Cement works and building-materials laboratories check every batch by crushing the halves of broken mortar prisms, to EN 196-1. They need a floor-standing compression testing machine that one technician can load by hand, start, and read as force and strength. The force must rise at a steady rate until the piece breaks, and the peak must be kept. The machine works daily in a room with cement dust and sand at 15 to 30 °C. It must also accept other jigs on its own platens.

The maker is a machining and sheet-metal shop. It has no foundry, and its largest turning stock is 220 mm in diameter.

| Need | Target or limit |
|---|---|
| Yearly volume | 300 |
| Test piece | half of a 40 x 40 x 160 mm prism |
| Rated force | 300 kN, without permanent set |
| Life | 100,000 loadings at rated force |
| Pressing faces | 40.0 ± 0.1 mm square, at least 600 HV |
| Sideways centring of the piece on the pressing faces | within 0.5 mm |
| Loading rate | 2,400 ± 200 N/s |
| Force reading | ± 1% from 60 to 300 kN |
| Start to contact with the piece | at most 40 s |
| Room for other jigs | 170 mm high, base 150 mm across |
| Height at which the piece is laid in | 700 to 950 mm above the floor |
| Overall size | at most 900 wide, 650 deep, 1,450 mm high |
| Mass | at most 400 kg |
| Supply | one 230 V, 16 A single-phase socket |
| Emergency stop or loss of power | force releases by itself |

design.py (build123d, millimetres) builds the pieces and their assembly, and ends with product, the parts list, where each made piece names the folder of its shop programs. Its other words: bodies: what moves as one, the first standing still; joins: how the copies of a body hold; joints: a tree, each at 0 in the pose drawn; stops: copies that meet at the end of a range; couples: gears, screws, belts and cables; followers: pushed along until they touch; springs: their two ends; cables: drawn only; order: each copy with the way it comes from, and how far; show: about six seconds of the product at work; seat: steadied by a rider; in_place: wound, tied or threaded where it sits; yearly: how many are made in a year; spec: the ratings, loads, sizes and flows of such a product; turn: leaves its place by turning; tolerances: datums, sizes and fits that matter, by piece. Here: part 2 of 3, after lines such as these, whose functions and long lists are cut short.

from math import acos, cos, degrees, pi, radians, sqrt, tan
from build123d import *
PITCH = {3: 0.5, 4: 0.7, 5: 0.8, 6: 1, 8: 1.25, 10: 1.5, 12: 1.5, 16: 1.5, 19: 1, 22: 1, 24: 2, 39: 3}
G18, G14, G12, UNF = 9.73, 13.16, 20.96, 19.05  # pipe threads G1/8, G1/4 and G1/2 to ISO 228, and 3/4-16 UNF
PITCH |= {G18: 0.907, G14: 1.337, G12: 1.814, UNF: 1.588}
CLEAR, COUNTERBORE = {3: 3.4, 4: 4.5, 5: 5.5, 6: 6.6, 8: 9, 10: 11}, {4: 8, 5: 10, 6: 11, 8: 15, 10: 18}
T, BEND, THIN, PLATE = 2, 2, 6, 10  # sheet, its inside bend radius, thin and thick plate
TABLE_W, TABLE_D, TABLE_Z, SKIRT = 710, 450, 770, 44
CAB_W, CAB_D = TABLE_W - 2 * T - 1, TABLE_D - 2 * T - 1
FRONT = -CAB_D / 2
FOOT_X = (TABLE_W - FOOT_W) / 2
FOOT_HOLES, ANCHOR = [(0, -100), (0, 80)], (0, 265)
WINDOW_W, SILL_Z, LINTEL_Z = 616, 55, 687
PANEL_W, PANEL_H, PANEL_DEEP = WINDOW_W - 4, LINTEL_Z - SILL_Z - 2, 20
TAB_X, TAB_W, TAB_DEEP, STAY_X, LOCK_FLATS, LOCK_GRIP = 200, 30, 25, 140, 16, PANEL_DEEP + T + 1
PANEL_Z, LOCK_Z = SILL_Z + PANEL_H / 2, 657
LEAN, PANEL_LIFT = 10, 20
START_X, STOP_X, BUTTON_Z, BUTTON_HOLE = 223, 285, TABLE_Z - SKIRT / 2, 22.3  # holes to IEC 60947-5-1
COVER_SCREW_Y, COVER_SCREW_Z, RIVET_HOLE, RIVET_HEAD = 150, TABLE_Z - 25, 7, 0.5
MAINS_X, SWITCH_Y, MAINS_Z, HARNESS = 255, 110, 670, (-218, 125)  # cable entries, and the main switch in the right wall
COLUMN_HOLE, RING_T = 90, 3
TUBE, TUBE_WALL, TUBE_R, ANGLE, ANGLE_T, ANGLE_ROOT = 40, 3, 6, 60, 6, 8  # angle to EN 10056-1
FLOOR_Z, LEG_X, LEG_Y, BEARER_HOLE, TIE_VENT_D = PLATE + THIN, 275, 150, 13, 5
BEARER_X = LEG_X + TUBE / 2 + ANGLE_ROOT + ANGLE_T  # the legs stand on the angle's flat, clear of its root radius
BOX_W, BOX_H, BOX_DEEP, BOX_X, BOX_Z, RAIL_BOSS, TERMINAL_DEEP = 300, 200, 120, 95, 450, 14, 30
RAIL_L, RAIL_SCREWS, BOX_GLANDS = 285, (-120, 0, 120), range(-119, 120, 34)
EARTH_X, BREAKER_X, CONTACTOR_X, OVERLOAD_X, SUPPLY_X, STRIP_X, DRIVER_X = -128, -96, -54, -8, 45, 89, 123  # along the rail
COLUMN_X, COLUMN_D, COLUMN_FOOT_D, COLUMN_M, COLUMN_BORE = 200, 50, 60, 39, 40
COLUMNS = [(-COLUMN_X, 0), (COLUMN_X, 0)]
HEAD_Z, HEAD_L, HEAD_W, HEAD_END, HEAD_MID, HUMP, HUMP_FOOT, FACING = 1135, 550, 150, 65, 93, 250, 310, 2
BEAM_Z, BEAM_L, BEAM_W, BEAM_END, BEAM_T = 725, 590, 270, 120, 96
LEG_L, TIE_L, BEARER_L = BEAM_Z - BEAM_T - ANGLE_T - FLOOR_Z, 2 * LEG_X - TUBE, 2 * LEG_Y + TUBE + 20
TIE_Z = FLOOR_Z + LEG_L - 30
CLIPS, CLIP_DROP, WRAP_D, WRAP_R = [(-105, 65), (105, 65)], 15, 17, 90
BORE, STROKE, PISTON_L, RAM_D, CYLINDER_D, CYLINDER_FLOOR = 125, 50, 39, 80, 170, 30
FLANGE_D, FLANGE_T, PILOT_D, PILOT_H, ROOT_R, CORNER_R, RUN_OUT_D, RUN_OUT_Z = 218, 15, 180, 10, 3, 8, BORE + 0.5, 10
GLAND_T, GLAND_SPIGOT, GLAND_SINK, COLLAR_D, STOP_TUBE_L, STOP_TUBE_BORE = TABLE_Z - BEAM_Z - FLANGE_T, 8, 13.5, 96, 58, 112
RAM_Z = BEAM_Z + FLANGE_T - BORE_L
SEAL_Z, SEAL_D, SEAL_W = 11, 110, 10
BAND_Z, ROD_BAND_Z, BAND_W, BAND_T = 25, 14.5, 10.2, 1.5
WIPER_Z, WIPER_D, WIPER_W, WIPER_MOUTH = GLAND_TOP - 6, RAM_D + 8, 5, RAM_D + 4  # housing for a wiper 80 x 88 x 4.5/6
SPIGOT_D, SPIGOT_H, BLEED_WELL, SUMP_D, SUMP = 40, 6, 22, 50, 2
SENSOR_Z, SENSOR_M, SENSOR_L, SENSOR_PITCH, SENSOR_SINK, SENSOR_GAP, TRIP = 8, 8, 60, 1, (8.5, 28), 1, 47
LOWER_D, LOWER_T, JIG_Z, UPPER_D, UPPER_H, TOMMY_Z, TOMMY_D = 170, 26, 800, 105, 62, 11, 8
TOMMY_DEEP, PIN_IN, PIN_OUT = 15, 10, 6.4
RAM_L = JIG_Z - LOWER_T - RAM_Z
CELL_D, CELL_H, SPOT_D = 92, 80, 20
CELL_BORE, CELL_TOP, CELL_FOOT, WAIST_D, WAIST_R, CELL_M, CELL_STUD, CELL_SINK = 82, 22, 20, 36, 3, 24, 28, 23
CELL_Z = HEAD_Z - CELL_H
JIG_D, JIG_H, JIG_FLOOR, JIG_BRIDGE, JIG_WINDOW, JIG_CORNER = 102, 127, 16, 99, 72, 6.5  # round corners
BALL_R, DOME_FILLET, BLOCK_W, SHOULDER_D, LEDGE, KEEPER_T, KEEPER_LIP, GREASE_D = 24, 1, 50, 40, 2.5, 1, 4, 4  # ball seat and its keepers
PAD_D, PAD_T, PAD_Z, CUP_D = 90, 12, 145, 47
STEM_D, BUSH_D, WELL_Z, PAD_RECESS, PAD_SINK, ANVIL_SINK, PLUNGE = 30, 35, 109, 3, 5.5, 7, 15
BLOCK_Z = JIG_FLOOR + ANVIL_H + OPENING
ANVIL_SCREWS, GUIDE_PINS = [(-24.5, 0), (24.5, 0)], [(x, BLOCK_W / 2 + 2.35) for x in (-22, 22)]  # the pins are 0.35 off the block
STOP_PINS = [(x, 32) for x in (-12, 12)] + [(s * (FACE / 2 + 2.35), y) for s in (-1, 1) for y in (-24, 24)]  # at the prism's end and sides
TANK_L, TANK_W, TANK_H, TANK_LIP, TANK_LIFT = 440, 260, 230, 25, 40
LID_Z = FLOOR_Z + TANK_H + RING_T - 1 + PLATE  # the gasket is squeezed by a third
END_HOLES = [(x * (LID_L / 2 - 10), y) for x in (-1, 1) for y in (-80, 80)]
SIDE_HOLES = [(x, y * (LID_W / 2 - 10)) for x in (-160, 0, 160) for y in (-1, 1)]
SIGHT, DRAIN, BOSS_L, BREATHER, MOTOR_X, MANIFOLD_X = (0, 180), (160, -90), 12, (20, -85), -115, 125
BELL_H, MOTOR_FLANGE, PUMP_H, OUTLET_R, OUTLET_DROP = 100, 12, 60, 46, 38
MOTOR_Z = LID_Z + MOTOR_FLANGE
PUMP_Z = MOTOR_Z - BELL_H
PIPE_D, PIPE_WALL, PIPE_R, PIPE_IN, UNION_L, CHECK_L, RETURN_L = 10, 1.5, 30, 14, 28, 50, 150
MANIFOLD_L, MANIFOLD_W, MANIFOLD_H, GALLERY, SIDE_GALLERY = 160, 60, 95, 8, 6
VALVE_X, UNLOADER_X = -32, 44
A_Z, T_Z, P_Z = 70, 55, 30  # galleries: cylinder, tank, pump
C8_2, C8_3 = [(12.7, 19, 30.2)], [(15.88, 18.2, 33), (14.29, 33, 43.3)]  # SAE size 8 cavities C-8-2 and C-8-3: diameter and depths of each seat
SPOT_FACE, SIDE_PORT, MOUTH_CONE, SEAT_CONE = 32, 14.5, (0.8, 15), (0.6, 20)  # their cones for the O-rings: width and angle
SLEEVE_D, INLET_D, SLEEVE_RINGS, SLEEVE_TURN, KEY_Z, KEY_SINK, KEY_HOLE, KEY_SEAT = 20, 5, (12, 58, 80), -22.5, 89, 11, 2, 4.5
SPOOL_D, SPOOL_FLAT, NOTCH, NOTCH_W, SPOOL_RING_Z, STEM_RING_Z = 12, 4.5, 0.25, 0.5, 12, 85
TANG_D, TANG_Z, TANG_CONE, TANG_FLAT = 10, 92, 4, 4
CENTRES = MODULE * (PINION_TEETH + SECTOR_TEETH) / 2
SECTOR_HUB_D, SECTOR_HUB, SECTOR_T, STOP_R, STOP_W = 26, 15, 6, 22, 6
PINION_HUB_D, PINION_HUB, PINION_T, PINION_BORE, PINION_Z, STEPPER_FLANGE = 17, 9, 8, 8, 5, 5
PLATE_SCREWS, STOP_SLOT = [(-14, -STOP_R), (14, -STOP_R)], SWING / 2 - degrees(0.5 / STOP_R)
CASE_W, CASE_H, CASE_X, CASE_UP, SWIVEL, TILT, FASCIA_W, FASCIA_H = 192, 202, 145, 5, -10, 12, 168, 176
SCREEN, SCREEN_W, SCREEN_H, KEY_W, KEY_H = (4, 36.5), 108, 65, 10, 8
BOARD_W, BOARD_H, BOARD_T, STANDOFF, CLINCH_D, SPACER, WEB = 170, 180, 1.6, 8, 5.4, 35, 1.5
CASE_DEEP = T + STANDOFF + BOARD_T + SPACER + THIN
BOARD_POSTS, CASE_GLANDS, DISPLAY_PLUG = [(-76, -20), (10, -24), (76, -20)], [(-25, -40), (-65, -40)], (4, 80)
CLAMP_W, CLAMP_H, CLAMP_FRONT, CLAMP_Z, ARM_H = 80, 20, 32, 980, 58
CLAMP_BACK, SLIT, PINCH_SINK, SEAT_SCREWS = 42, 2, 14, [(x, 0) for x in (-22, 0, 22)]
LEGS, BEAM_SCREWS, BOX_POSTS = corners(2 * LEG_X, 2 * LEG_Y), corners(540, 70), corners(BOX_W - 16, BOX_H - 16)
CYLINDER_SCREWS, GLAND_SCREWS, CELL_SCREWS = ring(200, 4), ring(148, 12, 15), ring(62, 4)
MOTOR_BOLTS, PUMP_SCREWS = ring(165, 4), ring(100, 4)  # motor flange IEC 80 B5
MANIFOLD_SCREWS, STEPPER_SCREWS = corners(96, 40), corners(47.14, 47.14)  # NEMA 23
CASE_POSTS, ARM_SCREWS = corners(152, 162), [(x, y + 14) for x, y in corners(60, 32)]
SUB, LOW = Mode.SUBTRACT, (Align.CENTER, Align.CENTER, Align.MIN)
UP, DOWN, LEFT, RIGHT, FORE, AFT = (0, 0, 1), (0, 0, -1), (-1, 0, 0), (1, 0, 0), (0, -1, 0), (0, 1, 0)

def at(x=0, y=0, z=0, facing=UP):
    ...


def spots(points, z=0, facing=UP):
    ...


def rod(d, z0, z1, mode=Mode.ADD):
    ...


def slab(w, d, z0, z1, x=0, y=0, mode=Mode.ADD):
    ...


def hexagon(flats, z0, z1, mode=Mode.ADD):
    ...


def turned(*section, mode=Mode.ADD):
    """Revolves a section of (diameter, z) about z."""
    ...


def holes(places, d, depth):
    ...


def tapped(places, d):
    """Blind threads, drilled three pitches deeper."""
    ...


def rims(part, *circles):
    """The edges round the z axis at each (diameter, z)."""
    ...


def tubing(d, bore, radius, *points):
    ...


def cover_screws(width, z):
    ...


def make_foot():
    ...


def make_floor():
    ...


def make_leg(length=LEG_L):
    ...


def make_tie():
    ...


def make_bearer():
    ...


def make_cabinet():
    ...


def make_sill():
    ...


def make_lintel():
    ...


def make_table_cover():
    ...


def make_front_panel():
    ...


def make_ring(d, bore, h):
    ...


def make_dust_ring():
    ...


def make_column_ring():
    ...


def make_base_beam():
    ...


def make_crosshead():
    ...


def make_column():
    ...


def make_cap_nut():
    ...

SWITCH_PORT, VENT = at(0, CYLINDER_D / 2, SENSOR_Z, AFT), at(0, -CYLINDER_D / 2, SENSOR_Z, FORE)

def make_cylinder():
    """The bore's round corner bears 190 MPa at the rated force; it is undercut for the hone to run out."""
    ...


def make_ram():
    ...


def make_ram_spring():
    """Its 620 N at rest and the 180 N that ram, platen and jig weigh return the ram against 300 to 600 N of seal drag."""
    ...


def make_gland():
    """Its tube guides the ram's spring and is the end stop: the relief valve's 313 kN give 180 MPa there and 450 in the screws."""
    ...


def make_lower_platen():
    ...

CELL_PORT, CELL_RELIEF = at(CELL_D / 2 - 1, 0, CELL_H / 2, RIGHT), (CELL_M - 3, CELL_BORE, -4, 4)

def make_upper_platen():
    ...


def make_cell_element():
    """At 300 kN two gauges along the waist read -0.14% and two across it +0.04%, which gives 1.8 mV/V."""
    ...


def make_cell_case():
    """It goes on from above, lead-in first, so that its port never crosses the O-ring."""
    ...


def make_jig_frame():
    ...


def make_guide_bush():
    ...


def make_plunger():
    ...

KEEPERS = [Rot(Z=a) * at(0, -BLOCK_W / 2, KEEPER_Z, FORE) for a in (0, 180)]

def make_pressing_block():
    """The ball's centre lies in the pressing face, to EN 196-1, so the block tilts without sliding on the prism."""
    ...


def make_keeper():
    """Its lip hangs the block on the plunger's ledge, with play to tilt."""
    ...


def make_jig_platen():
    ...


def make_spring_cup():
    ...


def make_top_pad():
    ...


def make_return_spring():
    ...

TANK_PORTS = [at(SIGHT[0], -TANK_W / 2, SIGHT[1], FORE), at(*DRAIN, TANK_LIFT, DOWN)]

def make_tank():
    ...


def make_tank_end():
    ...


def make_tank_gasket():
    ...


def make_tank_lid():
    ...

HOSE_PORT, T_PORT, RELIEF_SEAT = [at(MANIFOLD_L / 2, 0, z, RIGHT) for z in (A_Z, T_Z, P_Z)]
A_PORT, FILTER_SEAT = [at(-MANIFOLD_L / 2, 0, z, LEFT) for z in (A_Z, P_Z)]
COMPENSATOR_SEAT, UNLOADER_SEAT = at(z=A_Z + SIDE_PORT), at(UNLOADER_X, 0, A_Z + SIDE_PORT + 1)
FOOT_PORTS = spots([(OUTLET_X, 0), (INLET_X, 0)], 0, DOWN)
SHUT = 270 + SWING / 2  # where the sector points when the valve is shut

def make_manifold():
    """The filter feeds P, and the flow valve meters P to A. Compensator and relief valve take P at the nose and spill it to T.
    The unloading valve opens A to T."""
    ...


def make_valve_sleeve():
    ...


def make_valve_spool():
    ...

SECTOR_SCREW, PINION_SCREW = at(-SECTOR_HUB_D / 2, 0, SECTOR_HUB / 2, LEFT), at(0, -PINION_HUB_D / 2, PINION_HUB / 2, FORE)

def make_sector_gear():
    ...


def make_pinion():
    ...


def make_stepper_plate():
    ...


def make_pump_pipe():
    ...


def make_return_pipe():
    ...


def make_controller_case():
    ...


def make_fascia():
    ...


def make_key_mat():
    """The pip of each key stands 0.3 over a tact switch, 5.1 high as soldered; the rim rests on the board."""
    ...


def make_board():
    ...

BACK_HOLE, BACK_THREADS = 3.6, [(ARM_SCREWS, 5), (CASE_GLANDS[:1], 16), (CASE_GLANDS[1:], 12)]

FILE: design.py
def make_controller_back():
    with BuildPart() as p:
        slab(CASE_W - 2 * T - 1, CASE_H - 2 * T - 1, -THIN, 0)
        fillet(p.edges().filter_by(Axis.Z), 2)
        holes(CASE_POSTS, BACK_HOLE, THIN)
        for places, d in BACK_THREADS:
            holes(places, d, THIN)
    return p.part


ARM_HOLES = [(CASE_X + x, CASE_UP + y) for x, y in ARM_SCREWS]
ARM_SEAT, PINCH = at(0, CLAMP_BACK) * Rot(X=90 - TILT), at(8 - CLAMP_W / 2, -CLAMP_FRONT, 0, FORE)
SEAT_HOLES = [ARM_SEAT * s for s in spots(SEAT_SCREWS, 0, DOWN)]

def make_arm():
    left, right, low = -CLAMP_W / 2, CASE_X + 45, -CLAMP_H / 2
    with BuildPart() as p:
        with BuildSketch() as s:
            Polygon((left, low), (right, low), (right, low + ARM_H), (left + 10, low + ARM_H), (left, -low), align=None)
            fillet(s.vertices(), 2)
        extrude(amount=-PLATE)
        holes(ARM_HOLES + SEAT_SCREWS, CLEAR[5], PLATE)
    return p.part


def make_clamp():
    with BuildPart() as p:
        slab(CLAMP_W, CLAMP_W, -CLAMP_H / 2, CLAMP_H / 2, y=CLAMP_W / 2 - CLAMP_FRONT)
        split(bisect_by=Plane(ARM_SEAT))
        Hole(COLUMN_D / 2)
        slab(CLAMP_W / 2, SLIT, -CLAMP_H, CLAMP_H, x=-CLAMP_W / 4, mode=SUB)
        holes([PINCH], COUNTERBORE[6], PINCH_SINK)
        holes([PINCH], CLEAR[6], CLAMP_FRONT)
        tapped([PINCH * at(z=-CLAMP_FRONT)], 6)
        tapped(SEAT_HOLES, 5)
    return p.part


# Bought parts

def make_screw(d, length):
    """ISO 4762."""
    head, key = {3: (5.5, 2.5), 4: (7, 3), 5: (8.5, 4), 6: (10, 5), 8: (13, 6), 10: (16, 8)}[d]
    with BuildPart() as p:
        rod(d, -length, 0)
        rod(head, 0, d)
        hexagon(key, 0.45 * d, d, SUB)
    return p.part


def make_button_screw(length):
    """ISO 7380 M5."""
    with BuildPart() as p:
        turned((0, -length), (5, -length), (5, 0), (9.5, 0), (8.6, 1.1), (4, 2.75), (0, 2.75))
        hexagon(3, 0.7, 3, SUB)
    return p.part


def make_cone_screw():
    """ISO 4027 M5 x 12, from the apex of its cone."""
    with BuildPart() as p:
        turned((0, 0.5), (1, 0.5), (5, 2.5), (5, 12.5), (0, 12.5))
        hexagon(2.5, 9.5, 13, SUB)
    return p.part


def make_fitting(flats, height, *rounds, bores=()):
    """A hexagon on z = 0 with rounds and bores of (diameter, from, to): nuts, plugs, glands, valves."""
    with BuildPart() as p:
        if flats:
            hexagon(flats, 0, height)
        for size in rounds:
            rod(*size)
        for size in bores:
            rod(*size, SUB)
    return p.part


def make_round(*rounds, bores=()):
    return make_fitting(0, 0, *rounds, bores=bores)


def make_nut(d, flats, height):
    return make_fitting(flats, height, bores=[(d, 0, height)])


def make_rivet_nut():  # it is upset behind the wall
    return make_round((9, 0, RIVET_HEAD), (RIVET_HOLE + 0.04, -T, 0), (RIVET_HOLE, -10.5, 0), bores=[(5, -10.5, 0), (5.5, -4, 1)])


def make_standoff():  # its hexagon head is clinched flush into the sheet
    return make_round((CLINCH_D + 0.09, -T, 0), (CLINCH_D - 0.01, 0, STANDOFF), bores=[(3, -T, STANDOFF)])


SENSOR_IN = (CYLINDER_D - RAM_D) / 2 - SENSOR_GAP


def make_travel_switch():  # with its lock nut
    return make_fitting(13, 4, (SENSOR_M, -SENSOR_IN, SENSOR_L - SENSOR_IN))


def make_cable_gland(d):
    return make_fitting(d + 3, 3.5, (d, -8, 5.5), (1.12 * (d + 3), 5.5, 13 + 0.75 * d), bores=[(d / 2, -8, 30)])


def make_union(length):
    return make_fitting(19, length, (G14, -10, 0), bores=[(7, -10, length), (PIPE_D, length - PIPE_IN, length)])


def make_cartridge(seats, *rounds):
    return make_fitting(22, 8, (UNF, -10.5, 0), (11, -seats[-1][1] - 8.5, 0), *[(d, -start - 7.5, -start - 3) for d, start, _ in seats], *rounds)


def make_filter():
    with BuildPart() as p:
        add(make_cartridge(C8_2, (20, 0, 25)))
        rod(7, -30, -11, SUB)
        holes([at(6, 0, -SIDE_PORT, RIGHT)], 5, 12)  # the mesh
    return p.part


def make_o_ring(bore, cord):
    with BuildPart() as p:
        Torus((bore + cord) / 2, cord / 2)
    return p.part


def make_piston_seal():
    with BuildPart() as p:  # U-cup, lips toward the oil; its heel stands clear of the bore
        turned((SEAL_D, 4), (SEAL_D - 1, 0.2), (SEAL_D + 4, 0.2), ((SEAL_D + BORE) / 2, 5), (BORE - 4, 0.2), (BORE + 1, 0.2),
               (BORE - 0.5, 4), (BORE - 0.5, SEAL_W), (SEAL_D, SEAL_W))
    return p.part


def make_wiper():
    with BuildPart() as p:  # only the lip touches
        turned((RAM_D + 2, 0), (WIPER_D, 0), (WIPER_D, 4.5), (RAM_D + 3.5, 4.5), (RAM_D + 1, 6), (RAM_D - 0.8, 5.8), (RAM_D + 2, 2))
    return p.part


def make_gauge(high, wide):
    """The grid runs the long way."""
    with BuildPart() as p:
        rod(WAIST_D + 0.6, -high / 2, high / 2)
        Hole(WAIST_D / 2)
        slab(10, wide, -high, high, x=WAIST_D / 2, mode=Mode.INTERSECT)
    return p.part


def make_trim_strip():
    with BuildPart() as p:
        slab(10, 24, 0, 1)
    return p.part


DRAIN_END = at(-340, -70, -14, LEFT)


def make_drain_hose():
    """Its end is lifted above the oil, unplugged, and laid over the sill into a tray."""
    x, y, z = DRAIN_END.position
    with BuildPart() as p:
        add(make_fitting(27, 5, (G12, -10, 0), (22, 0, 25)).rotate(Axis.Y, 180))
        rod(10, z - 6, 10, SUB)
        holes([at(0, -12, z, FORE)], 9, 12)
        tubing(17, 10, 50, (0, -6, z), (0, y, z), (x + 20, y, z))
        with Locations(DRAIN_END * Rot(Z=30) * at(z=-20)):
            add(make_fitting(27, 20, bores=[(10, 0, 20), (G12, 7, 20)]))
    return p.part


HOSE_END = (-MANIFOLD_X - MANIFOLD_L / 2, 0, RAM_Z - CYLINDER_FLOOR - LID_Z - A_Z)


def make_hose():
    with BuildPart() as p:
        tubing(15, 8, 60, (0, 0, 0), (110, 0, 0), (110, 0, 125), (HOSE_END[0], 0, 125), HOSE_END)
        end = make_fitting(19, 14, (G14, -10, 0), (18, 0, 40), bores=[(8, -10, 40)])
        with Locations(at(facing=RIGHT), at(*HOSE_END, DOWN)):
            add(end)
    return p.part


def make_motor():
    with BuildPart() as p:
        turned((0, -3.5), (130, -3.5), (130, 0), (200, 0), (200, MOTOR_FLANGE), (115, MOTOR_FLANGE), (115, 58), (156, 62), (156, 235), (130, 250), (0, 250))
        slab(90, 50, 80, 170, y=-95)  # terminal box with the run capacitor
        holes(spots(MOTOR_BOLTS, MOTOR_FLANGE), 12, MOTOR_FLANGE)
        rod(19.05, -3.5, 50, SUB)
    return p.part


def make_shaft(d, key, inside, outside):
    with BuildPart() as p:
        rod(d, -outside, inside)
        slab(key, key, -outside, 24 - outside, x=d / 2 - 0.5)  # parallel key, DIN 6885
    return p.part


def make_coupling():
    with BuildPart() as p:
        rod(55, -84, -12)
        for d, key, z0, z1 in ((19, 6, -40, -12), (14, 5, -84, -56)):
            rod(d, z0, z1, SUB)
            slab(key + 0.6, key, z0, z1, x=d / 2 - 0.5, mode=SUB)
    return p.part


def make_bell_housing():
    with BuildPart() as p:
        rod(200, -MOTOR_FLANGE, 0)
        rod(144, -BELL_H, 0)
        rod(130.05, 12 - BELL_H, 0, SUB)
        Hole(30.025)
        holes(MOTOR_BOLTS, 12, MOTOR_FLANGE)
        holes(spots(PUMP_SCREWS, -BELL_H, DOWN), 8, 12)
    return p.part


def make_pump():
    with BuildPart() as p:
        add(make_round((60, 0, 6), (120, -10, 0), (80, -PUMP_H, 0), bores=[(14.05, -25, 6), (G12, -PUMP_H, 14 - PUMP_H)]))
        holes(PUMP_SCREWS, CLEAR[8], 10)
        with Locations(at(OUTLET_R, 0, -OUTLET_DROP, RIGHT)):
            rod(26, -10, 0)
            rod(G14, -14, 0, SUB)
    return p.part


def make_stepper():
    with BuildPart() as p:
        slab(56.4, 56.4, -56, 0)
        fillet(p.edges().filter_by(Axis.Z), 4)
        for x, y in STEPPER_SCREWS:
            slab(10, 10, -56, -STEPPER_FLANGE, x, y, SUB)
        rod(38.1, 0, 1.6)
        rod(PINION_BORE + 0.05, -30, 2, SUB)
        holes(STEPPER_SCREWS, 5.2, STEPPER_FLANGE)
    return p.part


def make_stepper_shaft():
    with BuildPart() as p:
        rod(PINION_BORE - 0.02, -30, 21)
        slab(8, 1, 4, 21, y=-4, mode=SUB)
    return p.part

BOX_HOLES = [at(x, -BOX_H / 2, RAIL_BOSS + TERMINAL_DEEP, FORE) for x in BOX_GLANDS]
BOX_THREADS = spots(BOX_POSTS, 0, DOWN) + spots(BOX_POSTS, BOX_DEEP - T) + [at(x, 0, RAIL_BOSS) for x in RAIL_SCREWS]


def make_control_box():
    with BuildPart() as p:
        slab(BOX_W, BOX_H, 0, BOX_DEEP - T)
        slab(BOX_W - 2 * T, BOX_H - 2 * T, T, BOX_DEEP, mode=SUB)
        for x, y in BOX_POSTS:
            slab(12, 12, 0, BOX_DEEP - T, x, y)
        for x in RAIL_SCREWS:
            slab(12, 20, 0, RAIL_BOSS, x)
        holes(BOX_THREADS, 5, 12.5)
        holes(BOX_HOLES, 16.5, T)
    return p.part


def make_box_lid():
    with BuildPart() as p:
        slab(BOX_W, BOX_H, -T, 0)  # with its gasket
        holes(BOX_POSTS, CLEAR[5], T)
    return p.part

def make_din_rail():
    """Top hat 35 x 7.5, EN 60715."""
    with BuildPart() as p:
        slab(RAIL_L, 27, 0, 7.5)
        slab(RAIL_L, 35, 6.5, 7.5)
        slab(RAIL_L, 25, 1, 7.5, mode=SUB)
        holes([(x, 0, 1) for x in RAIL_SCREWS], 6.2, 1)
    return p.part


def make_rail_unit(width, depth):
    with BuildPart() as p:
        slab(width, 85, 5, depth - 18)
        slab(width, 45, 5, depth)
        slab(width, 35, 6.5, 7.5, mode=SUB)
        slab(width, 33.8, 5, 6.5, mode=SUB)  # its catches reach behind the rail's lips
    return p.part


def button_body():
    rod(22, -40, 0)  # with its contacts
    slab(2.8, 3, -T, 0, y=-11)


def make_button(*rounds, bore):
    with BuildPart() as p:
        add(make_round(*rounds))
        button_body()
        rod(*bore, SUB)
    return p.part


def make_stop_head():
    with BuildPart() as p:
        rod(38, 20, 32)
        fillet(rims(p, (38, 32)), 6)
        rod(15.9, -6, 20)
    return p.part


def make_main_switch():
    with BuildPart() as p:
        slab(48, 48, 0, 8)
        fillet(p.edges().filter_by(Axis.Z), 4)
        button_body()
        rod(12, -12, 8, SUB)
    return p.part


SHROUD_L, SHROUD_SEALS = 65, [(0, 9, 8), (0, -9, 8), (-12, 0, 2.5)]  # place and size for cord, feed and earth wire


def make_switch_shroud():
    with BuildPart() as p:
        add(make_round((40, -SHROUD_L, -T - 6), bores=[(22, -T - 12, 0), (36, 4 - SHROUD_L, -T - 12)]))
        for x, y, d in SHROUD_SEALS:
            holes([at(x, y, -SHROUD_L, DOWN)], d, 4)
    return p.part


def make_switch_knob():
    with BuildPart() as p:
        slab(9, 40, 8, 28)
        fillet(p.edges().filter_by(Axis.Z), 4)
        rod(32, 8, 14)
        rod(11.9, -10, 8)
    return p.part


def make_lock():
    with BuildPart() as p:
        add(make_round((24, 0, 3), (19, -PANEL_DEEP, 0), bores=[(14.1, -PANEL_DEEP, 3)]))
        chamfer(rims(p, (24, 3)), 2)
        for side in (-1, 1):
            slab(2, 19, -PANEL_DEEP, 0, side * (LOCK_FLATS / 2 + 1), mode=SUB)
    return p.part


def make_lock_barrel():
    with BuildPart() as p:
        rod(14, -LOCK_GRIP, 3)
        slab(8, 8, -LOCK_GRIP - 2.8, 0)
        rod(5, -LOCK_GRIP - 3, 7 - LOCK_GRIP, SUB)
        with Locations(Rot(Z=35)):
            slab(10, 2, -10, 3, mode=SUB)  # keyway
    return p.part


def make_lock_cam():
    with BuildPart() as p:
        slab(18, 36, -3, 0, y=9)
        fillet(p.edges().filter_by(Axis.Z), 5)
        slab(8.1, 8.1, -3, 0, mode=SUB)
    return p.part


def make_cable_clip():
    with BuildPart() as p:
        slab(14, 14, -CLIP_DROP - 7, 0)
        rod(5, 0, 8)
        with BuildSketch(Plane.YZ), Locations((0, 3.5 - CLIP_DROP)):
            SlotOverall(15, 8, rotation=90)
        extrude(amount=7, both=True, mode=SUB)
    return p.part


def make_display():
    with BuildPart() as p:
        slab(120, 75, -5, 0)
        slab(SCREEN_W, SCREEN_H, 0, T - 0.2)  # cover glass
    return p.part


def make_mains_plug():
    with BuildPart() as p:
        turned((0, 0), (14, 0), (36, 35), (36, 52), (0, 52))
        with GridLocations(19, 0, 2, 1):
            rod(4.8, 52, 71)
    return p.part


def make_lug():
    with BuildPart() as p:
        add(make_ring(10, 5.3, 1))
        slab(5, 12, 0, 1, y=-10)
        slab(5, 8, 0, 4, y=-14)
    return p.part


# Where the sub-assemblies stand
PANEL, LOCK, HINGE = at(0, FRONT, PANEL_Z, FORE), at(0, FRONT, LOCK_Z, FORE), at(0, FRONT + T + BEND, SILL_Z + T + BEND, RIGHT)
START, STOP = [at(x, -TABLE_D / 2, BUTTON_Z, FORE) for x in (START_X, STOP_X)]
SWITCH, PLUG = at(CAB_W / 2, SWITCH_Y, MAINS_Z, RIGHT), at(MAINS_X - 110, 275, 18, LEFT)
BOX = at(BOX_X, CAB_D / 2 - T, BOX_Z, FORE)
RAIL = BOX * at(z=RAIL_BOSS)
# Weld studs and the pieces that they stand on: five earths, then the two ends of the front panel's stay
STUDS = [("Cabinet-1", at(MAINS_X + 55, CAB_D / 2 - T, MAINS_Z + 40, FORE)), ("Tie-1", at(-STAY_X, LEG_Y, TIE_Z - TUBE / 2, DOWN) * Rot(Z=-90)),
         ("Base beam-1", at(-120, 60, BEAM_Z - BEAM_T, DOWN) * Rot(Z=180)), ("Table cover-1", at(-130, 190, TABLE_Z - T, DOWN) * Rot(Z=-90)),
         ("Front panel-1", at(-150, FRONT + T, 560, AFT) * Rot(Z=180)),
         ("Front panel-1", at(STAY_X, FRONT + T, 650, AFT) * Rot(Z=180)), ("Tie-2", at(STAY_X, -LEG_Y, TIE_Z - TUBE / 2, DOWN))]
LUGS = [s * at(z=1.5) for _, s in STUDS]
MOTOR, PUMP, MANIFOLD = at(MOTOR_X, 0, MOTOR_Z), at(MOTOR_X, 0, PUMP_Z), at(MANIFOLD_X, 0, LID_Z)
DRIVE = MANIFOLD * at(VALVE_X, 0, MANIFOLD_H)
VALVE = MANIFOLD * at(VALVE_X) * Rot(Z=SHUT)
SECTOR, STEPPER = VALVE * at(z=MANIFOLD_H + 0.2), DRIVE * at(0, -CENTRES)
BOSSES, DRAIN_HOSE = [at(z=FLOOR_Z) * s for s in TANK_PORTS], at(*DRAIN, FLOOR_Z + TANK_LIFT - BOSS_L)
GLAND, JIG, CELL = at(z=BEAM_Z + FLANGE_T), at(z=JIG_Z), at(z=CELL_Z)
GAUGES, TRIM = [CELL * Rot(Z=90 * k) * at(z=CELL_H / 2) for k in range(4)], CELL * at(31, 0, CELL_FOOT)
WRAP = at(*CLIPS[1], HEAD_Z - CLIP_DROP) * Rot(Z=12) * at(20, -4, -WRAP_R, FORE)
CLAMP = at(COLUMN_X, 0, CLAMP_Z) * Rot(Z=SWIVEL)
ARM = CLAMP * ARM_SEAT
CASE = ARM * at(CASE_X, CASE_UP, CASE_DEEP)
ENTRIES = [at(MAINS_X, CAB_D / 2, MAINS_Z, AFT), at(*HARNESS, TABLE_Z), *[CASE * s for s in spots(CASE_GLANDS, -CASE_DEEP, DOWN)]]
BOX_ENTRIES = [BOX * s for s in BOX_HOLES]

if __name__ == "__main__":
    sides, turns = (-1, 1), (Rot(Z=0), Rot(Z=180))
    assembly = Compound(children=[
        *[at(s * FOOT_X) * make_foot() for s in sides],  # Foot
        at(z=FLOOR_Z) * make_floor(),  # Floor plate-1
        *[at(s * FOOT_X, y, FLOOR_Z) * make_screw(6, 12) for s in sides for _, y in FOOT_HOLES],  # Foot screw
        *[s * make_leg() for s in spots(LEGS, FLOOR_Z + LEG_L / 2)],  # Leg
        *[at(0, y, TIE_Z, RIGHT) * make_tie() for y in (LEG_Y, -LEG_Y)],  # Tie
        *[t * at(BEARER_X, 0, BEAM_Z - BEAM_T, DOWN) * make_bearer() for t in turns],  # Bearer
        at(z=PLATE) * make_cabinet(),  # Cabinet-1
        at(0, FRONT, SILL_Z) * make_sill(),  # Sill-1
        at(0, FRONT, LINTEL_Z) * make_lintel(),  # Lintel-1
        at(z=TABLE_Z) * make_table_cover(),  # Table cover-1
        *[s * make_rivet_nut() for s in cover_screws(CAB_W, COVER_SCREW_Z)],  # Rivet nut
        *[s * make_button_screw(12) for s in cover_screws(TABLE_W, COVER_SCREW_Z)],  # Cover screw
        at(z=TABLE_Z) * make_dust_ring(),  # Dust ring-1
        *[s * make_column_ring() for s in spots(COLUMNS, TABLE_Z - T - RING_T)],  # Column ring
        PANEL * make_front_panel(),  # Front panel-1
        LOCK * make_lock(),  # Lock-1
        LOCK * make_lock_barrel(),  # Lock barrel-1
        LOCK * at(z=-T, facing=DOWN) * make_nut(19, 24, 4),  # Lock nut-1
        LOCK * at(z=-LOCK_GRIP) * make_lock_cam(),  # Lock cam-1
        LOCK * at(z=-LOCK_GRIP - 3, facing=DOWN) * make_button_screw(8),  # Cam screw-1
        START * make_button((29, 0, 8), bore=(20.1, 0, 8)),  # Start button-1
        START * make_round((20, 2, 10)),  # Start lamp-1
        STOP * make_button((40, 0, 3), (32, 0, 16), bore=(16, -12, 16)),  # Emergency stop-1
        STOP * make_stop_head(),  # Stop head-1
        SWITCH * make_main_switch(),  # Main switch-1
        SWITCH * make_switch_knob(),  # Switch knob-1
        SWITCH * make_switch_shroud(),  # Terminal shroud-1
        *[s * at(z=-T, facing=DOWN) * make_nut(22, 27, 6) for s in (START, STOP, SWITCH)],  # Button nut

        at(z=BEAM_Z) * make_base_beam(),  # Base beam-1
        *[s * make_ring(20, 10.5, 2) for s in spots(BEAM_SCREWS, BEAM_Z - BEAM_T - ANGLE_T, DOWN)],  # Beam washer
        *[s * make_screw(10, 20) for s in spots(BEAM_SCREWS, BEAM_Z - BEAM_T - ANGLE_T - 2, DOWN)],  # Beam screw
        *[s * make_column() for s in spots(COLUMNS, BEAM_Z)],  # Column
        *[s * make_nut(COLUMN_M, 60, 33) for s in spots(COLUMNS, BEAM_Z - BEAM_T, DOWN)],  # Column nut
        at(z=HEAD_Z) * make_crosshead(),  # Crosshead-1
        *[s * Rot(Z=30) * make_cap_nut() for s in spots(COLUMNS, HEAD_Z + HEAD_END)],  # Cap nut
        *[s * make_cable_clip() for s in spots(CLIPS, HEAD_Z)],  # Cable clip
        at(z=BEAM_Z) * make_cylinder(),  # Cylinder-1
        *[s * make_screw(10, 30) for s in spots(CYLINDER_SCREWS, BEAM_Z + FLANGE_T)],  # Cylinder screw
        GLAND * SWITCH_PORT * make_travel_switch(),  # Travel switch-1
        at(z=RAM_Z) * make_ram(),  # Ram-1
        at(z=RAM_Z + SEAL_Z) * make_piston_seal(),  # Piston seal-1
        at(z=RAM_Z + BAND_Z + 0.1) * make_ring(BORE - 0.06, BORE - 2 * BAND_T, BAND_W - 0.2),  # Guide band-1
        at(z=RAM_Z + RAM_L - BLEED_WELL) * make_fitting(17, 6, (G14, -10, 0), (7, 0, 14)),  # Bleed screw-1
        at(z=RAM_Z + PISTON_L) * make_ram_spring(),  # Ram spring-1
        GLAND * make_gland(),  # Cylinder gland-1
        GLAND * at(z=ROD_BAND_Z + 0.1) * make_ring(RAM_D + 2 * BAND_T, RAM_D + 0.1, BAND_W - 0.2),  # Rod band-1
        GLAND * VENT * make_fitting(13, 5, (G18, -7, 0), (11, 0, 14), bores=[(5, -7, 12)]),  # Vent filter-1
        GLAND * at(z=WIPER_Z) * make_wiper(),  # Wiper-1
        *[s * make_screw(10, 30) for s in spots(GLAND_SCREWS, BEAM_Z + FLANGE_T + GLAND_T - GLAND_SINK)],  # Gland screw
        at(z=JIG_Z - LOWER_T) * make_lower_platen(),  # Lower platen-1
        at(z=JIG_Z - PIN_IN) * make_round((10, 0, 16)),  # Centring pin-1

        CELL * make_cell_element(),  # Load cell element-1
        *[s * make_gauge(10, 7) for s in GAUGES[::2]],  # Strain gauge
        *[s * make_gauge(7, 10) for s in GAUGES[1::2]],  # Cross gauge
        TRIM * make_trim_strip(),  # Trim strip-1
        CELL * at(z=CELL_FOOT / 2) * make_o_ring(77, 3),  # Case O-ring-1
        CELL * make_cell_case(),  # Load cell case-1
        *[s * make_screw(8, 80) for s in spots(CELL_SCREWS, HEAD_Z + HEAD_MID - CELL_SINK)],  # Load cell screw
        at(z=CELL_Z - UPPER_H) * make_upper_platen(),  # Upper platen-1

        JIG * make_jig_frame(),  # Jig frame-1
        JIG * at(z=JIG_BRIDGE) * make_guide_bush(),  # Guide bush-1
        JIG * at(z=JIG_FLOOR) * make_jig_platen(),  # Jig platen-1
        *[JIG * s * make_screw(4, 16) for s in spots(ANVIL_SCREWS, ANVIL_SINK, DOWN)],  # Platen screw
        *[JIG * s * make_round((4, 0, 28)) for s in spots(STOP_PINS, 2)],  # Specimen pin
        *[JIG * s * make_round((4, 0, 40)) for s in spots(GUIDE_PINS, BLOCK_Z)],  # Guide pin
        JIG * at(z=JIG_BRIDGE) * make_plunger(),  # Plunger-1
        JIG * at(z=BLOCK_Z) * make_pressing_block(),  # Pressing block-1
        *[JIG * at(z=BLOCK_Z) * s * make_keeper() for s in KEEPERS],  # Keeper
        *[JIG * at(z=BLOCK_Z) * s * at(z=KEEPER_T) * make_screw(4, 6) for s in KEEPERS],  # Keeper screw
        JIG * at(z=WELL_Z) * make_return_spring(),  # Return spring-1
        JIG * at(z=PAD_Z) * make_spring_cup(),  # Spring cup-1
        JIG * at(z=PAD_Z) * make_top_pad(),  # Top pad-1
        JIG * at(z=PAD_Z + PAD_T - PAD_SINK) * make_screw(5, 12),  # Pad screw-1

        at(z=FLOOR_Z) * make_tank(),  # Tank-1
        *[t * at(TANK_L / 2, 0, FLOOR_Z) * make_tank_end() for t in turns],  # Tank end
        *[s * make_ring(28, G12, BOSS_L) for s in BOSSES],  # Weld socket
        BOSSES[0] * at(z=BOSS_L) * make_fitting(27, 8, (G12, -10, 0), (20, 0, 10)),  # Sight glass-1
        DRAIN_HOSE * make_drain_hose(),  # Drain hose-1
        DRAIN_HOSE * DRAIN_END * Rot(Z=30) * make_fitting(27, 8, (G12, -10, 0)),  # Drain plug-1
        *[s * make_screw(6, 8) for s in spots(END_HOLES, FLOOR_Z + T)],  # Tank screw
        at(z=FLOOR_Z + TANK_H) * make_tank_gasket(),  # Tank gasket-1
        at(z=LID_Z) * make_tank_lid(),  # Tank lid-1
        *[s * make_screw(6, 25) for s in spots(END_HOLES + SIDE_HOLES, LID_Z)],  # Lid screw
        *[s * make_fitting(10, 5.2, (9, 0, 7), bores=[(6, 0, 7)]) for s in spots(END_HOLES + SIDE_HOLES, FLOOR_Z + TANK_H - T, DOWN)],  # Lid nut
        at(*BREATHER, LID_Z) * make_fitting(27, 12, (G12, -10, 0), (45, 12, 40), bores=[(12, -10, 30)]),  # Breather-1
        MOTOR * make_bell_housing(),  # Bell housing-1
        MOTOR * make_motor(),  # Motor-1
        MOTOR * make_shaft(19, 6, 50, 40),  # Motor shaft-1
        *[MOTOR * s * make_fitting(16, 6.4, (10, -35, 0)) for s in spots(MOTOR_BOLTS, MOTOR_FLANGE)],  # Motor bolt
        MOTOR * make_coupling(),  # Coupling-1
        PUMP * make_pump(),  # Pump-1
        PUMP * Rot(X=180) * make_shaft(14, 5, 25, 44),  # Pump shaft-1
        *[PUMP * s * make_screw(8, 20) for s in spots(PUMP_SCREWS, -10, DOWN)],  # Pump screw
        PUMP * at(z=-PUMP_H, facing=DOWN) * make_fitting(27, 10, (G12, -10, 0), (50, 10, 42), bores=[(14, -10, 38)]),  # Strainer-1

        PUMP * at(OUTLET_R, 0, -OUTLET_DROP, RIGHT) * make_union(UNION_L),  # Pipe union-1
        MANIFOLD * FOOT_PORTS[0] * make_union(UNION_L),  # Pipe union-2
        MANIFOLD * FOOT_PORTS[1] * make_union(CHECK_L),  # Check valve-1
        PUMP * at(OUTLET_R + UNION_L - PIPE_IN, 0, -OUTLET_DROP) * make_pump_pipe(),  # Pump pipe-1
        MANIFOLD * FOOT_PORTS[0] * at(z=UNION_L - PIPE_IN) * make_return_pipe(),  # Return pipe-1

        MANIFOLD * at(MANIFOLD_L / 2, 0, A_Z) * make_hose(),  # Pressure hose-1

        MANIFOLD * make_manifold(),  # Manifold-1
        *[MANIFOLD * s * make_screw(8, 20) for s in spots(MANIFOLD_SCREWS, -PLATE, DOWN)],  # Manifold screw
        MANIFOLD * A_PORT * make_fitting(17, 6, (G14, -10, 0)),  # Gallery plug-1
        MANIFOLD * T_PORT * make_round((G18, -8, 0), bores=[(5, -4, 0)]),  # Blanking screw-1
        MANIFOLD * UNLOADER_SEAT * make_cartridge(C8_2, (13, 0, 70), (34, 17, 62)),  # Unloading valve-1
        MANIFOLD * RELIEF_SEAT * make_cartridge(C8_2, (16, 0, 40)),  # Relief valve-1
        MANIFOLD * COMPENSATOR_SEAT * make_cartridge(C8_3, (18, 0, 18)),  # Compensator-1
        MANIFOLD * FILTER_SEAT * make_filter(),  # Filter-1
        VALVE * Rot(Z=SLEEVE_TURN) * make_valve_sleeve(),  # Valve sleeve-1
        *[VALVE * at(z=z) * make_o_ring(17.5, 1.5) for z in SLEEVE_RINGS],  # Sleeve O-ring
        VALVE * at(z=STEM_RING_Z) * make_o_ring(11.5, 1.5),  # Stem O-ring-1
        MANIFOLD * at(VALVE_X, (SLEEVE_D - KEY_SEAT) / 2, KEY_Z, AFT) * make_cone_screw(),  # Sleeve screw-1
        VALVE * make_valve_spool(),  # Valve spool-1
        VALVE * at(z=SPOOL_RING_Z) * make_o_ring(9, 1.8),  # Spool O-ring-1
        SECTOR * make_sector_gear(),  # Sector gear-1
        SECTOR * SECTOR_SCREW * at(z=TANG_FLAT + 8 - SECTOR_HUB_D / 2) * make_round((6, -8, 0)),  # Sector set screw-1
        DRIVE * at(0, -STOP_R, -10) * make_round((5, 0, 30)),  # Stop pin-1
        DRIVE * at(z=THIN) * make_stepper_plate(),  # Stepper plate-1
        *[DRIVE * s * make_screw(5, 12) for s in spots(PLATE_SCREWS, THIN)],  # Plate screw
        STEPPER * make_stepper(),  # Stepper motor-1
        STEPPER * make_stepper_shaft(),  # Stepper shaft-1
        *[STEPPER * s * make_screw(5, 10) for s in spots(STEPPER_SCREWS, -STEPPER_FLANGE, DOWN)],  # Stepper screw
        STEPPER * at(z=PINION_Z) * make_pinion(),  # Pinion-1
        STEPPER * at(z=PINION_Z) * PINION_SCREW * make_round((4, -5, 0)),  # Set screw-1

        BOX * make_control_box(),  # Control box-1
        BOX * at(z=BOX_DEEP) * make_box_lid(),  # Box lid-1
        *[BOX * s * at(z=T) * make_button_screw(12) for s in BOX_THREADS[:8]],  # Box screw
        RAIL * make_din_rail(),  # DIN rail-1
        *[RAIL * at(x, 0, 1) * make_button_screw(12) for x in RAIL_SCREWS],  # Rail screw
        RAIL * at(BREAKER_X) * make_rail_unit(36, 75),  # Breaker-1
        RAIL * at(CONTACTOR_X) * make_rail_unit(45, 88),  # Contactor-1
        RAIL * at(OVERLOAD_X) * make_rail_unit(45, 80),  # Overload relay-1
        RAIL * at(SUPPLY_X) * make_rail_unit(54, 62),  # Power supply-1
        RAIL * at(STRIP_X) * make_rail_unit(30, 55),  # Terminal block-1
        RAIL * at(DRIVER_X) * make_rail_unit(35, 95),  # Stepper driver-1
        RAIL * at(EARTH_X) * make_rail_unit(24, 50),  # Earth block-1
        *[s * make_round((10, -1.5, 0), (5, 0, 8)) for s in LUGS],  # Weld stud
        *[s * make_lug() for s in LUGS[:5]],  # Earth lug
        *[s * make_lug() for s in LUGS[5:]],  # Stay eye
        *[s * at(z=1) * make_ring(10, 5.3, 0.6) for s in LUGS],  # Toothed washer
        *[s * at(z=1.6) * make_nut(5, 8, 4.7) for s in LUGS],  # Stud nut
        PLUG * make_mains_plug(),  # Mains plug-1
        *[s * make_cable_gland(16) for s in ENTRIES[:3] + BOX_ENTRIES],  # Cable gland
        *[s * at(z=-T, facing=DOWN) * make_nut(16, 22, 5) for s in ENTRIES[:2] + BOX_ENTRIES],  # Gland nut
        *[s * make_cable_gland(12) for s in (CELL * CELL_PORT, ENTRIES[3])],  # Signal gland

        CLAMP * make_clamp(),  # Clamp-1
        CLAMP * PINCH * at(z=-PINCH_SINK) * make_screw(6, 30),  # Clamp screw-1
        *[s * at(z=PLATE) * make_screw(5, 20) for s in [CLAMP * h for h in SEAT_HOLES]],  # Seat screw
        ARM * make_arm(),  # Arm-1
        *[ARM * s * make_screw(5, 16) for s in spots(ARM_HOLES, -PLATE, DOWN)],  # Arm screw
        CASE * make_controller_case(),  # Controller case-1
        CASE * make_fascia(),  # Fascia-1
        CASE * at(*SCREEN, -T) * make_display(),  # Display-1
        CASE * at(z=-T) * make_key_mat(),  # Key mat-1
        *[CASE * s * make_standoff() for s in spots(CASE_POSTS + BOARD_POSTS, -T, DOWN)],  # Standoff
        CASE * at(z=-T - STANDOFF, facing=DOWN) * make_board(),  # Board-1
        *[CASE * s * make_screw(3, 6) for s in spots(BOARD_POSTS, -T - STANDOFF - BOARD_T, DOWN)],  # Board screw
        *[CASE * s * make_fitting(5.5, SPACER, (3, -6, 0), bores=[(3, SPACER - 8, SPACER)]) for s in spots(CASE_POSTS, -T - STANDOFF - BOARD_T, DOWN)],  # Spacer
        CASE * at(z=THIN - CASE_DEEP) * make_controller_back(),  # Controller back-1
        *[CASE * s * make_screw(3, 10) for s in spots(CASE_POSTS, -CASE_DEEP, DOWN)],  # Back screw
    ])


def made(material, finish, *names):
    return {n: {"folder": n.lower().replace(" ", "_"), "material": material, "finish": finish} for n in names}


def standard(size, *names, finish="blackened steel"):
    return {n: {"bought": size, "finish": finish} for n in names}


def unit(name, material, finish, *threads, **more):
    return {"bought": name, "material": material, "finish": finish, "threads": list(threads), **more}


def thread(male, d, z0, z1, place=at()):
    a, b = [tuple((place * at(z=z)).position) for z in (z0, z1)]
    return {"male": male, "d": d, "pitch": PITCH[d], "from": a, "to": b}


def each(name, count):
    return [f"{name}-{k + 1}" for k in range(count)]


def one(*names):
    return [f"{n}-1" for n in names]


def put(way, travel, *steps):
    """One step for each copy, or list of copies, all coming the same way."""
    return [{"put": [s] if isinstance(s, str) else s, "from": tuple(way), "travel": travel} for s in steps]


def lead(copies, *moves):
    """A step whose way, from its place outward, takes several moves."""
    return {"put": copies, "path": moves}


def group(name, first, *steps):
    return {"group": name, "steps": [{"put": [first]}, *steps]}


def joint(name, kind, on, place, span=None, axis=None, **more):
    return {"name": name, "type": kind, "on": on, "moves": name, "at": tuple(place.position),
            "axis": axis or tuple(place.z_axis.direction), **({"range": span} if span else {}), **more}


def cable(d, *stations, finish="black rubber", starts_on="frame"):
    """Each station is a place; the cable runs along its z."""
    return {"d": d, "finish": finish,
            "through": [["frame" if k else starts_on, tuple(s.position), tuple(s.z_axis.direction)] for k, s in enumerate(stations)]}


def barrel(k, way=FORE):
    """Where a wire leaves a lug."""
    return LUGS[k] * at(0, -18, 2, way)


def on_stud(k):
    lug = f"Earth lug-{k + 1}" if k < 5 else f"Stay eye-{k - 4}"
    return put(LUGS[k].z_axis.direction, 15, lug, f"Toothed washer-{k + 1}", f"Stud nut-{k + 1}")


def terminal(x, side, way):
    """On top (1) or underneath (-1) of a unit on the rail."""
    return at(BOX_X + x, RAIL.position.Y - TERMINAL_DEEP, BOX_Z + side * 42.5, way)


def link(a, b, side, colour):
    return cable(2.5, terminal(a, side, (0, 0, side)), terminal(b, side, (0, 0, -side)), finish=colour)


def entry(k):
    """Up through a gland of the control box."""
    return [BOX_ENTRIES[k] * at(z=z, facing=DOWN) for z in (30, -15)]


def drop(k):
    """Down the back wall, left of the control box, to that gland."""
    return [at(BOX_X - BOX_W / 2 - 10 - 8 * k, 195, z, DOWN) for z in (TIE_Z + 30, BOX_Z - BOX_H / 2 - 30)] + entry(k)


def shroud(k, way):
    """Through a seal of the main switch's shroud: UP leads in, DOWN out."""
    return [SWITCH * at(*SHROUD_SEALS[k][:2], way[2] * z - SHROUD_L, way) for z in (-10, 10)]


def wrapped(aside):
    return [WRAP * Rot(Z=a) * at(WRAP_R, 0, aside, FORE) for a in (90, 60, 30, 0)]


def tab(k, angle, r=WAIST_D / 2 + 0.5, z=0, way=AFT):
    """On the load cell's waist, so far round from a gauge."""
    return GAUGES[k] * Rot(Z=angle) * at(r, 0, z, way)


CORD_END, FEED_START, FEED_END = shroud(0, UP)[1], shroud(1, DOWN)[0], RAIL * at(BREAKER_X - 15, 75, 45, RIGHT)
BUTTON_LEAD = at((START_X + STOP_X) / 2, -140, BUTTON_Z - 8, AFT)
S235, S355, DC01, C45, CRMO = "mild steel S235", "structural steel S355", "steel DC01", "steel C45", "alloy steel 42CrMo4"
GREY, BLACK, ZINC, BRIGHT = "#5b656e paint", "blackened steel", "zinc steel", "stainless steel"
MOTOR_NAME = "single-phase motor IEC 80 B5, 230 V 750 W 1400 rpm, with run capacitor"
PUMP_NAME = "radial piston pump 0.8 cm3/rev, 315 bar"
STEPPER_NAME = "stepper motor NEMA 23, 24 V 2 A, 1.2 N m"
START_NAME, STOP_NAME = "22 mm push button with green LED lamp, 24 V", "22 mm emergency stop switch, latching, twist release, 24 V 3 A"
LOCK_NAME, SWITCH_NAME = "quarter-turn cam lock 19 mm", "22 mm rotary main switch, 2 pole, 230 V 16 A"
CARTRIDGE, STUD_14, STUD_12 = thread(True, UNF, 0, -10.5), thread(True, G14, 0, -10), thread(True, G12, 0, -10)
RAIL_UNITS = one("Earth block", "Breaker", "Contactor", "Overload relay", "Power supply", "Terminal block", "Stepper driver")
BRIDGE = ["Strain gauge-1", "Cross gauge-1", "Strain gauge-2", "Cross gauge-2"]
BEFORE, BEHIND, LIFT_OUT = CASE.z_axis.direction, -CASE.z_axis.direction, Vector(UP).rotate(Axis.X, LEAN)

product = {
    "name": "Two-column cement compression testing machine, 300 kN",
    "yearly": 300,
    "pieces": {
        **made(S235, GREY, "Floor plate", "Leg", "Tie", "Bearer", "Tank lid"),
        **made(DC01, GREY, "Cabinet", "Sill", "Lintel", "Table cover", "Tank", "Tank end"),
        **made(DC01, "#c6c7c9 paint", "Front panel"),
        **made(DC01, "#a6a6a2 paint", "Controller case"),
        **made(S235, "#a6a6a2 paint", "Controller back"),
        **made(S235, "#1c1d20 paint", "Foot", "Arm"),
        **made(S235, BLACK, "Clamp"),
        **made(S235, ZINC, "Stepper plate"),
        **made(S235, "steel", "Pump pipe", "Return pipe"),
        **made(S355, "#6b6f80 paint", "Base beam"),
        **made("structural steel S690", "#6b6f80 paint", "Crosshead"),  # yield 630 MPa in 150 mm plate
        **made(C45, "chrome", "Column", "Cap nut", "Ram", "Spring cup"),
        **made(C45, BLACK, "Cylinder gland", "Jig frame", "Manifold", "Pinion"),
        **made(CRMO, BLACK, "Lower platen", "Top pad"),
        **made(CRMO, BLACK, "Cylinder"),  # bought quenched and tempered, yield 500 MPa in 220 mm bar
        **made(CRMO, "nickel", "Upper platen", "Load cell element"),
        **made(CRMO, "polished steel", "Plunger", "Jig platen"),  # bought tempered to 32 HRC, yield 850 MPa
        **made(CRMO, "polished steel", "Pressing block", "Valve sleeve", "Valve spool"),
        **made("stainless steel 304", BRIGHT, "Load cell case", "Keeper"),
        **made("phosphor bronze", "bronze", "Guide bush"),
        **made("brass C360", "brass", "Sector gear"),
        **made("spring steel", "steel", "Return spring", "Ram spring"),
        **made("rubber NBR", "black rubber", "Dust ring", "Column ring"),
        **made("foam", "black rubber", "Tank gasket"),  # closed-cell NBR
        **made("silicone", "#1f4a94 plastic", "Key mat"),
        **made("PET", "#6f798c plastic", "Fascia"),
        **made("FR4", "green plastic", "Board"),
        **standard("ISO4762 M3x6", "Board screw"),
        **standard("ISO4762 M3x10", "Back screw"),
        **standard("ISO4762 M4x6 with thread lock", "Keeper screw"),
        **standard("ISO4762 M4x16 with thread lock", "Platen screw"),
        **standard("ISO4762 M5x10 with thread lock", "Stepper screw"),
        **standard("ISO4762 M5x12 with thread lock", "Pad screw", "Plate screw"),
        **standard("ISO4762 M5x16", "Arm screw"),
        **standard("ISO4762 M5x20", "Seat screw"),
        **standard("ISO4762 M6x8 with thread lock", "Tank screw"),
        **standard("ISO4762 M6x12 with thread lock", "Foot screw"),
        **standard("ISO4762 M6x25", "Lid screw"),
        **standard("ISO4762 M6x30", "Clamp screw"),
        **standard("ISO4762 M8x20 with thread lock", "Pump screw", "Manifold screw"),
        **standard("ISO4762 M8x80", "Load cell screw"),
        **standard("ISO4762 M10x20 with thread lock", "Beam screw"),
        **standard("ISO4762 M10x30 class 12.9", "Gland screw", "Cylinder screw"),
        **standard("ISO4026 M4x5 with thread lock", "Set screw"),
        **standard("ISO4026 M6x8 with thread lock", "Sector set screw"),
        **standard("ISO7380 M5x8 with thread lock", "Cam screw", finish=ZINC),
        **standard("ISO7380 M5x12 with thread lock", "Cover screw", "Rail screw", "Box screw", finish=ZINC),
        **standard("ISO4017 M10x35 with thread lock", "Motor bolt", finish=ZINC),
        **standard("ISO7089 M10", "Beam washer", finish=ZINC),
        **standard("ISO4032 M5", "Stud nut", finish=ZINC),
        **standard("ISO7040 M6", "Lid nut", finish=ZINC),
        **standard("GLAND M16", "Cable gland", finish="black plastic"),
        **standard("GLAND M12", "Signal gland", finish="nickel"),
        **{name: unit(f"hardened dowel pin ISO 8734 {size}", "bearing steel 100Cr6", "steel")
           for name, size in (("Specimen pin", "4 x 28"), ("Guide pin", "4 x 40"), ("Stop pin", "5 x 30"))},
        **standard("ISO2338 10x16", "Centring pin"),
        **standard("ORING 9x1.8 NBR 90", "Spool O-ring", finish="black rubber"),
        **standard("ORING 11.5x1.5 NBR 90", "Stem O-ring", finish="black rubber"),
        **standard("ORING 17.5x1.5 NBR 90", "Sleeve O-ring", finish="black rubber"),
        **standard("ORING 77x3", "Case O-ring", finish="black rubber"),
        "Column nut": unit("hexagon nut ISO 8673 M39 x 3, class 8", C45, ZINC, thread(False, COLUMN_M, 0, 33)),
        "Piston seal": unit("low-friction piston U-cup seal 125 x 110 x 10, 400 bar", "rubber NBR", "black rubber"),
        "Guide band": unit("PTFE guide strip 10 x 1.5, cut for the piston", "PTFE", "brown plastic", flexible=True),
        "Rod band": unit("PTFE guide strip 10 x 1.5, cut for the rod", "PTFE", "brown plastic", flexible=True),
        "Wiper": unit("rod wiper 80 x 88 x 4.5/6", "TPU", "blue plastic"),
        "Bleed screw": unit("bleed valve G1/4 with bonded NBR seal, 400 bar", C45, ZINC, STUD_14),
        "Vent filter": unit("sintered breather filter G1/8, 10 micron", "brass C360", "brass", thread(True, G18, 0, -7)),
        "Travel switch": unit("inductive travel switch M8 x 1, flush, 2 mm, 24 V, PNP, normally open", "stainless steel 304", BRIGHT,
                              thread(True, SENSOR_M, 0, -SENSOR_IN) | {"pitch": SENSOR_PITCH}),
        "Strain gauge": unit("foil strain gauge 350 ohm, grid along the load", "PET", "orange plastic"),
        "Cross gauge": unit("foil strain gauge 350 ohm, grid across the load", "PET", "orange plastic"),
        "Trim strip": unit("bondable terminal strip with zero, span and temperature resistors", "PET", "orange plastic"),
        "Sleeve screw": unit("cone point set screw ISO 4027 M5 x 12 with thread lock", C45, BLACK, thread(True, 5, 12.5, 2.5)),
        "Cable clip": unit("screw-in cable clip M5", "PA6", "black plastic", thread(True, 5, 0, 8)),
        "Lock": unit(LOCK_NAME, "zinc", "chrome", thread(True, 19, 0, -PANEL_DEEP)),
        "Lock barrel": unit(LOCK_NAME, "zinc", "nickel", thread(False, 5, -LOCK_GRIP - 2.8, 7 - LOCK_GRIP)),
        "Lock nut": unit("panel nut M19 x 1", S235, ZINC, thread(False, 19, 0, 4)),
        "Lock cam": unit("straight cam 27 mm for a quarter-turn lock", S235, ZINC),
        "Start button": unit(START_NAME, "PC", "chrome", thread(True, 22, 0, -40)),
        "Start lamp": unit(START_NAME, "PC", "#20e8a0 plastic"),
        "Emergency stop": unit(STOP_NAME, "PC", "#f0b010 plastic", thread(True, 22, 0, -40)),
        "Stop head": unit(STOP_NAME, "PC", "#e01818 plastic"),
        "Main switch": unit(SWITCH_NAME, "PC V0", "#f0b010 plastic", thread(True, 22, 0, -40)),
        "Switch knob": unit(SWITCH_NAME, "PC V0", "#e01818 plastic"),
        "Terminal shroud": unit("screw-on terminal shroud M22 with cable seals, IP65", "PA6 V0", "black plastic", thread(False, 22, -T - 6, -T - 12)),
        "Rivet nut": unit("blind rivet nut M5, low head", S235, ZINC, thread(False, 5, -4, -10.5)),
        "Gland nut": unit("cable gland lock nut M16 x 1.5", "PA6", "black plastic", thread(False, 16, 0, 5)),
        "Button nut": unit("panel nut M22 x 1", "PA6", "black plastic", thread(False, 22, 0, 6)),
        "Weld socket": unit("weld half socket G1/2", S235, GREY, thread(False, G12, 0, BOSS_L)),
        "Sight glass": unit("oil sight glass G1/2 with NBR seal", "brass C360", "brass", STUD_12),
        "Drain plug": unit("drain plug G1/2 with bonded NBR seal", S235, ZINC, STUD_12),
        "Drain hose": unit("oil drain hose DN10, swivel elbow G1/2 with NBR seal, female end G1/2", "rubber NBR", "black rubber",
                           thread(True, G12, 0, 10), thread(False, G12, 0, -13, DRAIN_END), grams=300),
        "Breather": unit("filler breather G1/2", "PA6", "black plastic", STUD_12),
        "Strainer": unit("suction strainer G1/2, 125 micron", "stainless steel 304", BRIGHT, STUD_12, grams=120),
        "Motor": unit(MOTOR_NAME, "aluminium A380", "#2f5f8f paint", grams=10500),

        "Motor shaft": unit(MOTOR_NAME, C45, "steel"),
        "Coupling": unit("jaw coupling, keyed bores 19 and 14", "aluminium 6061-T6", "aluminium"),
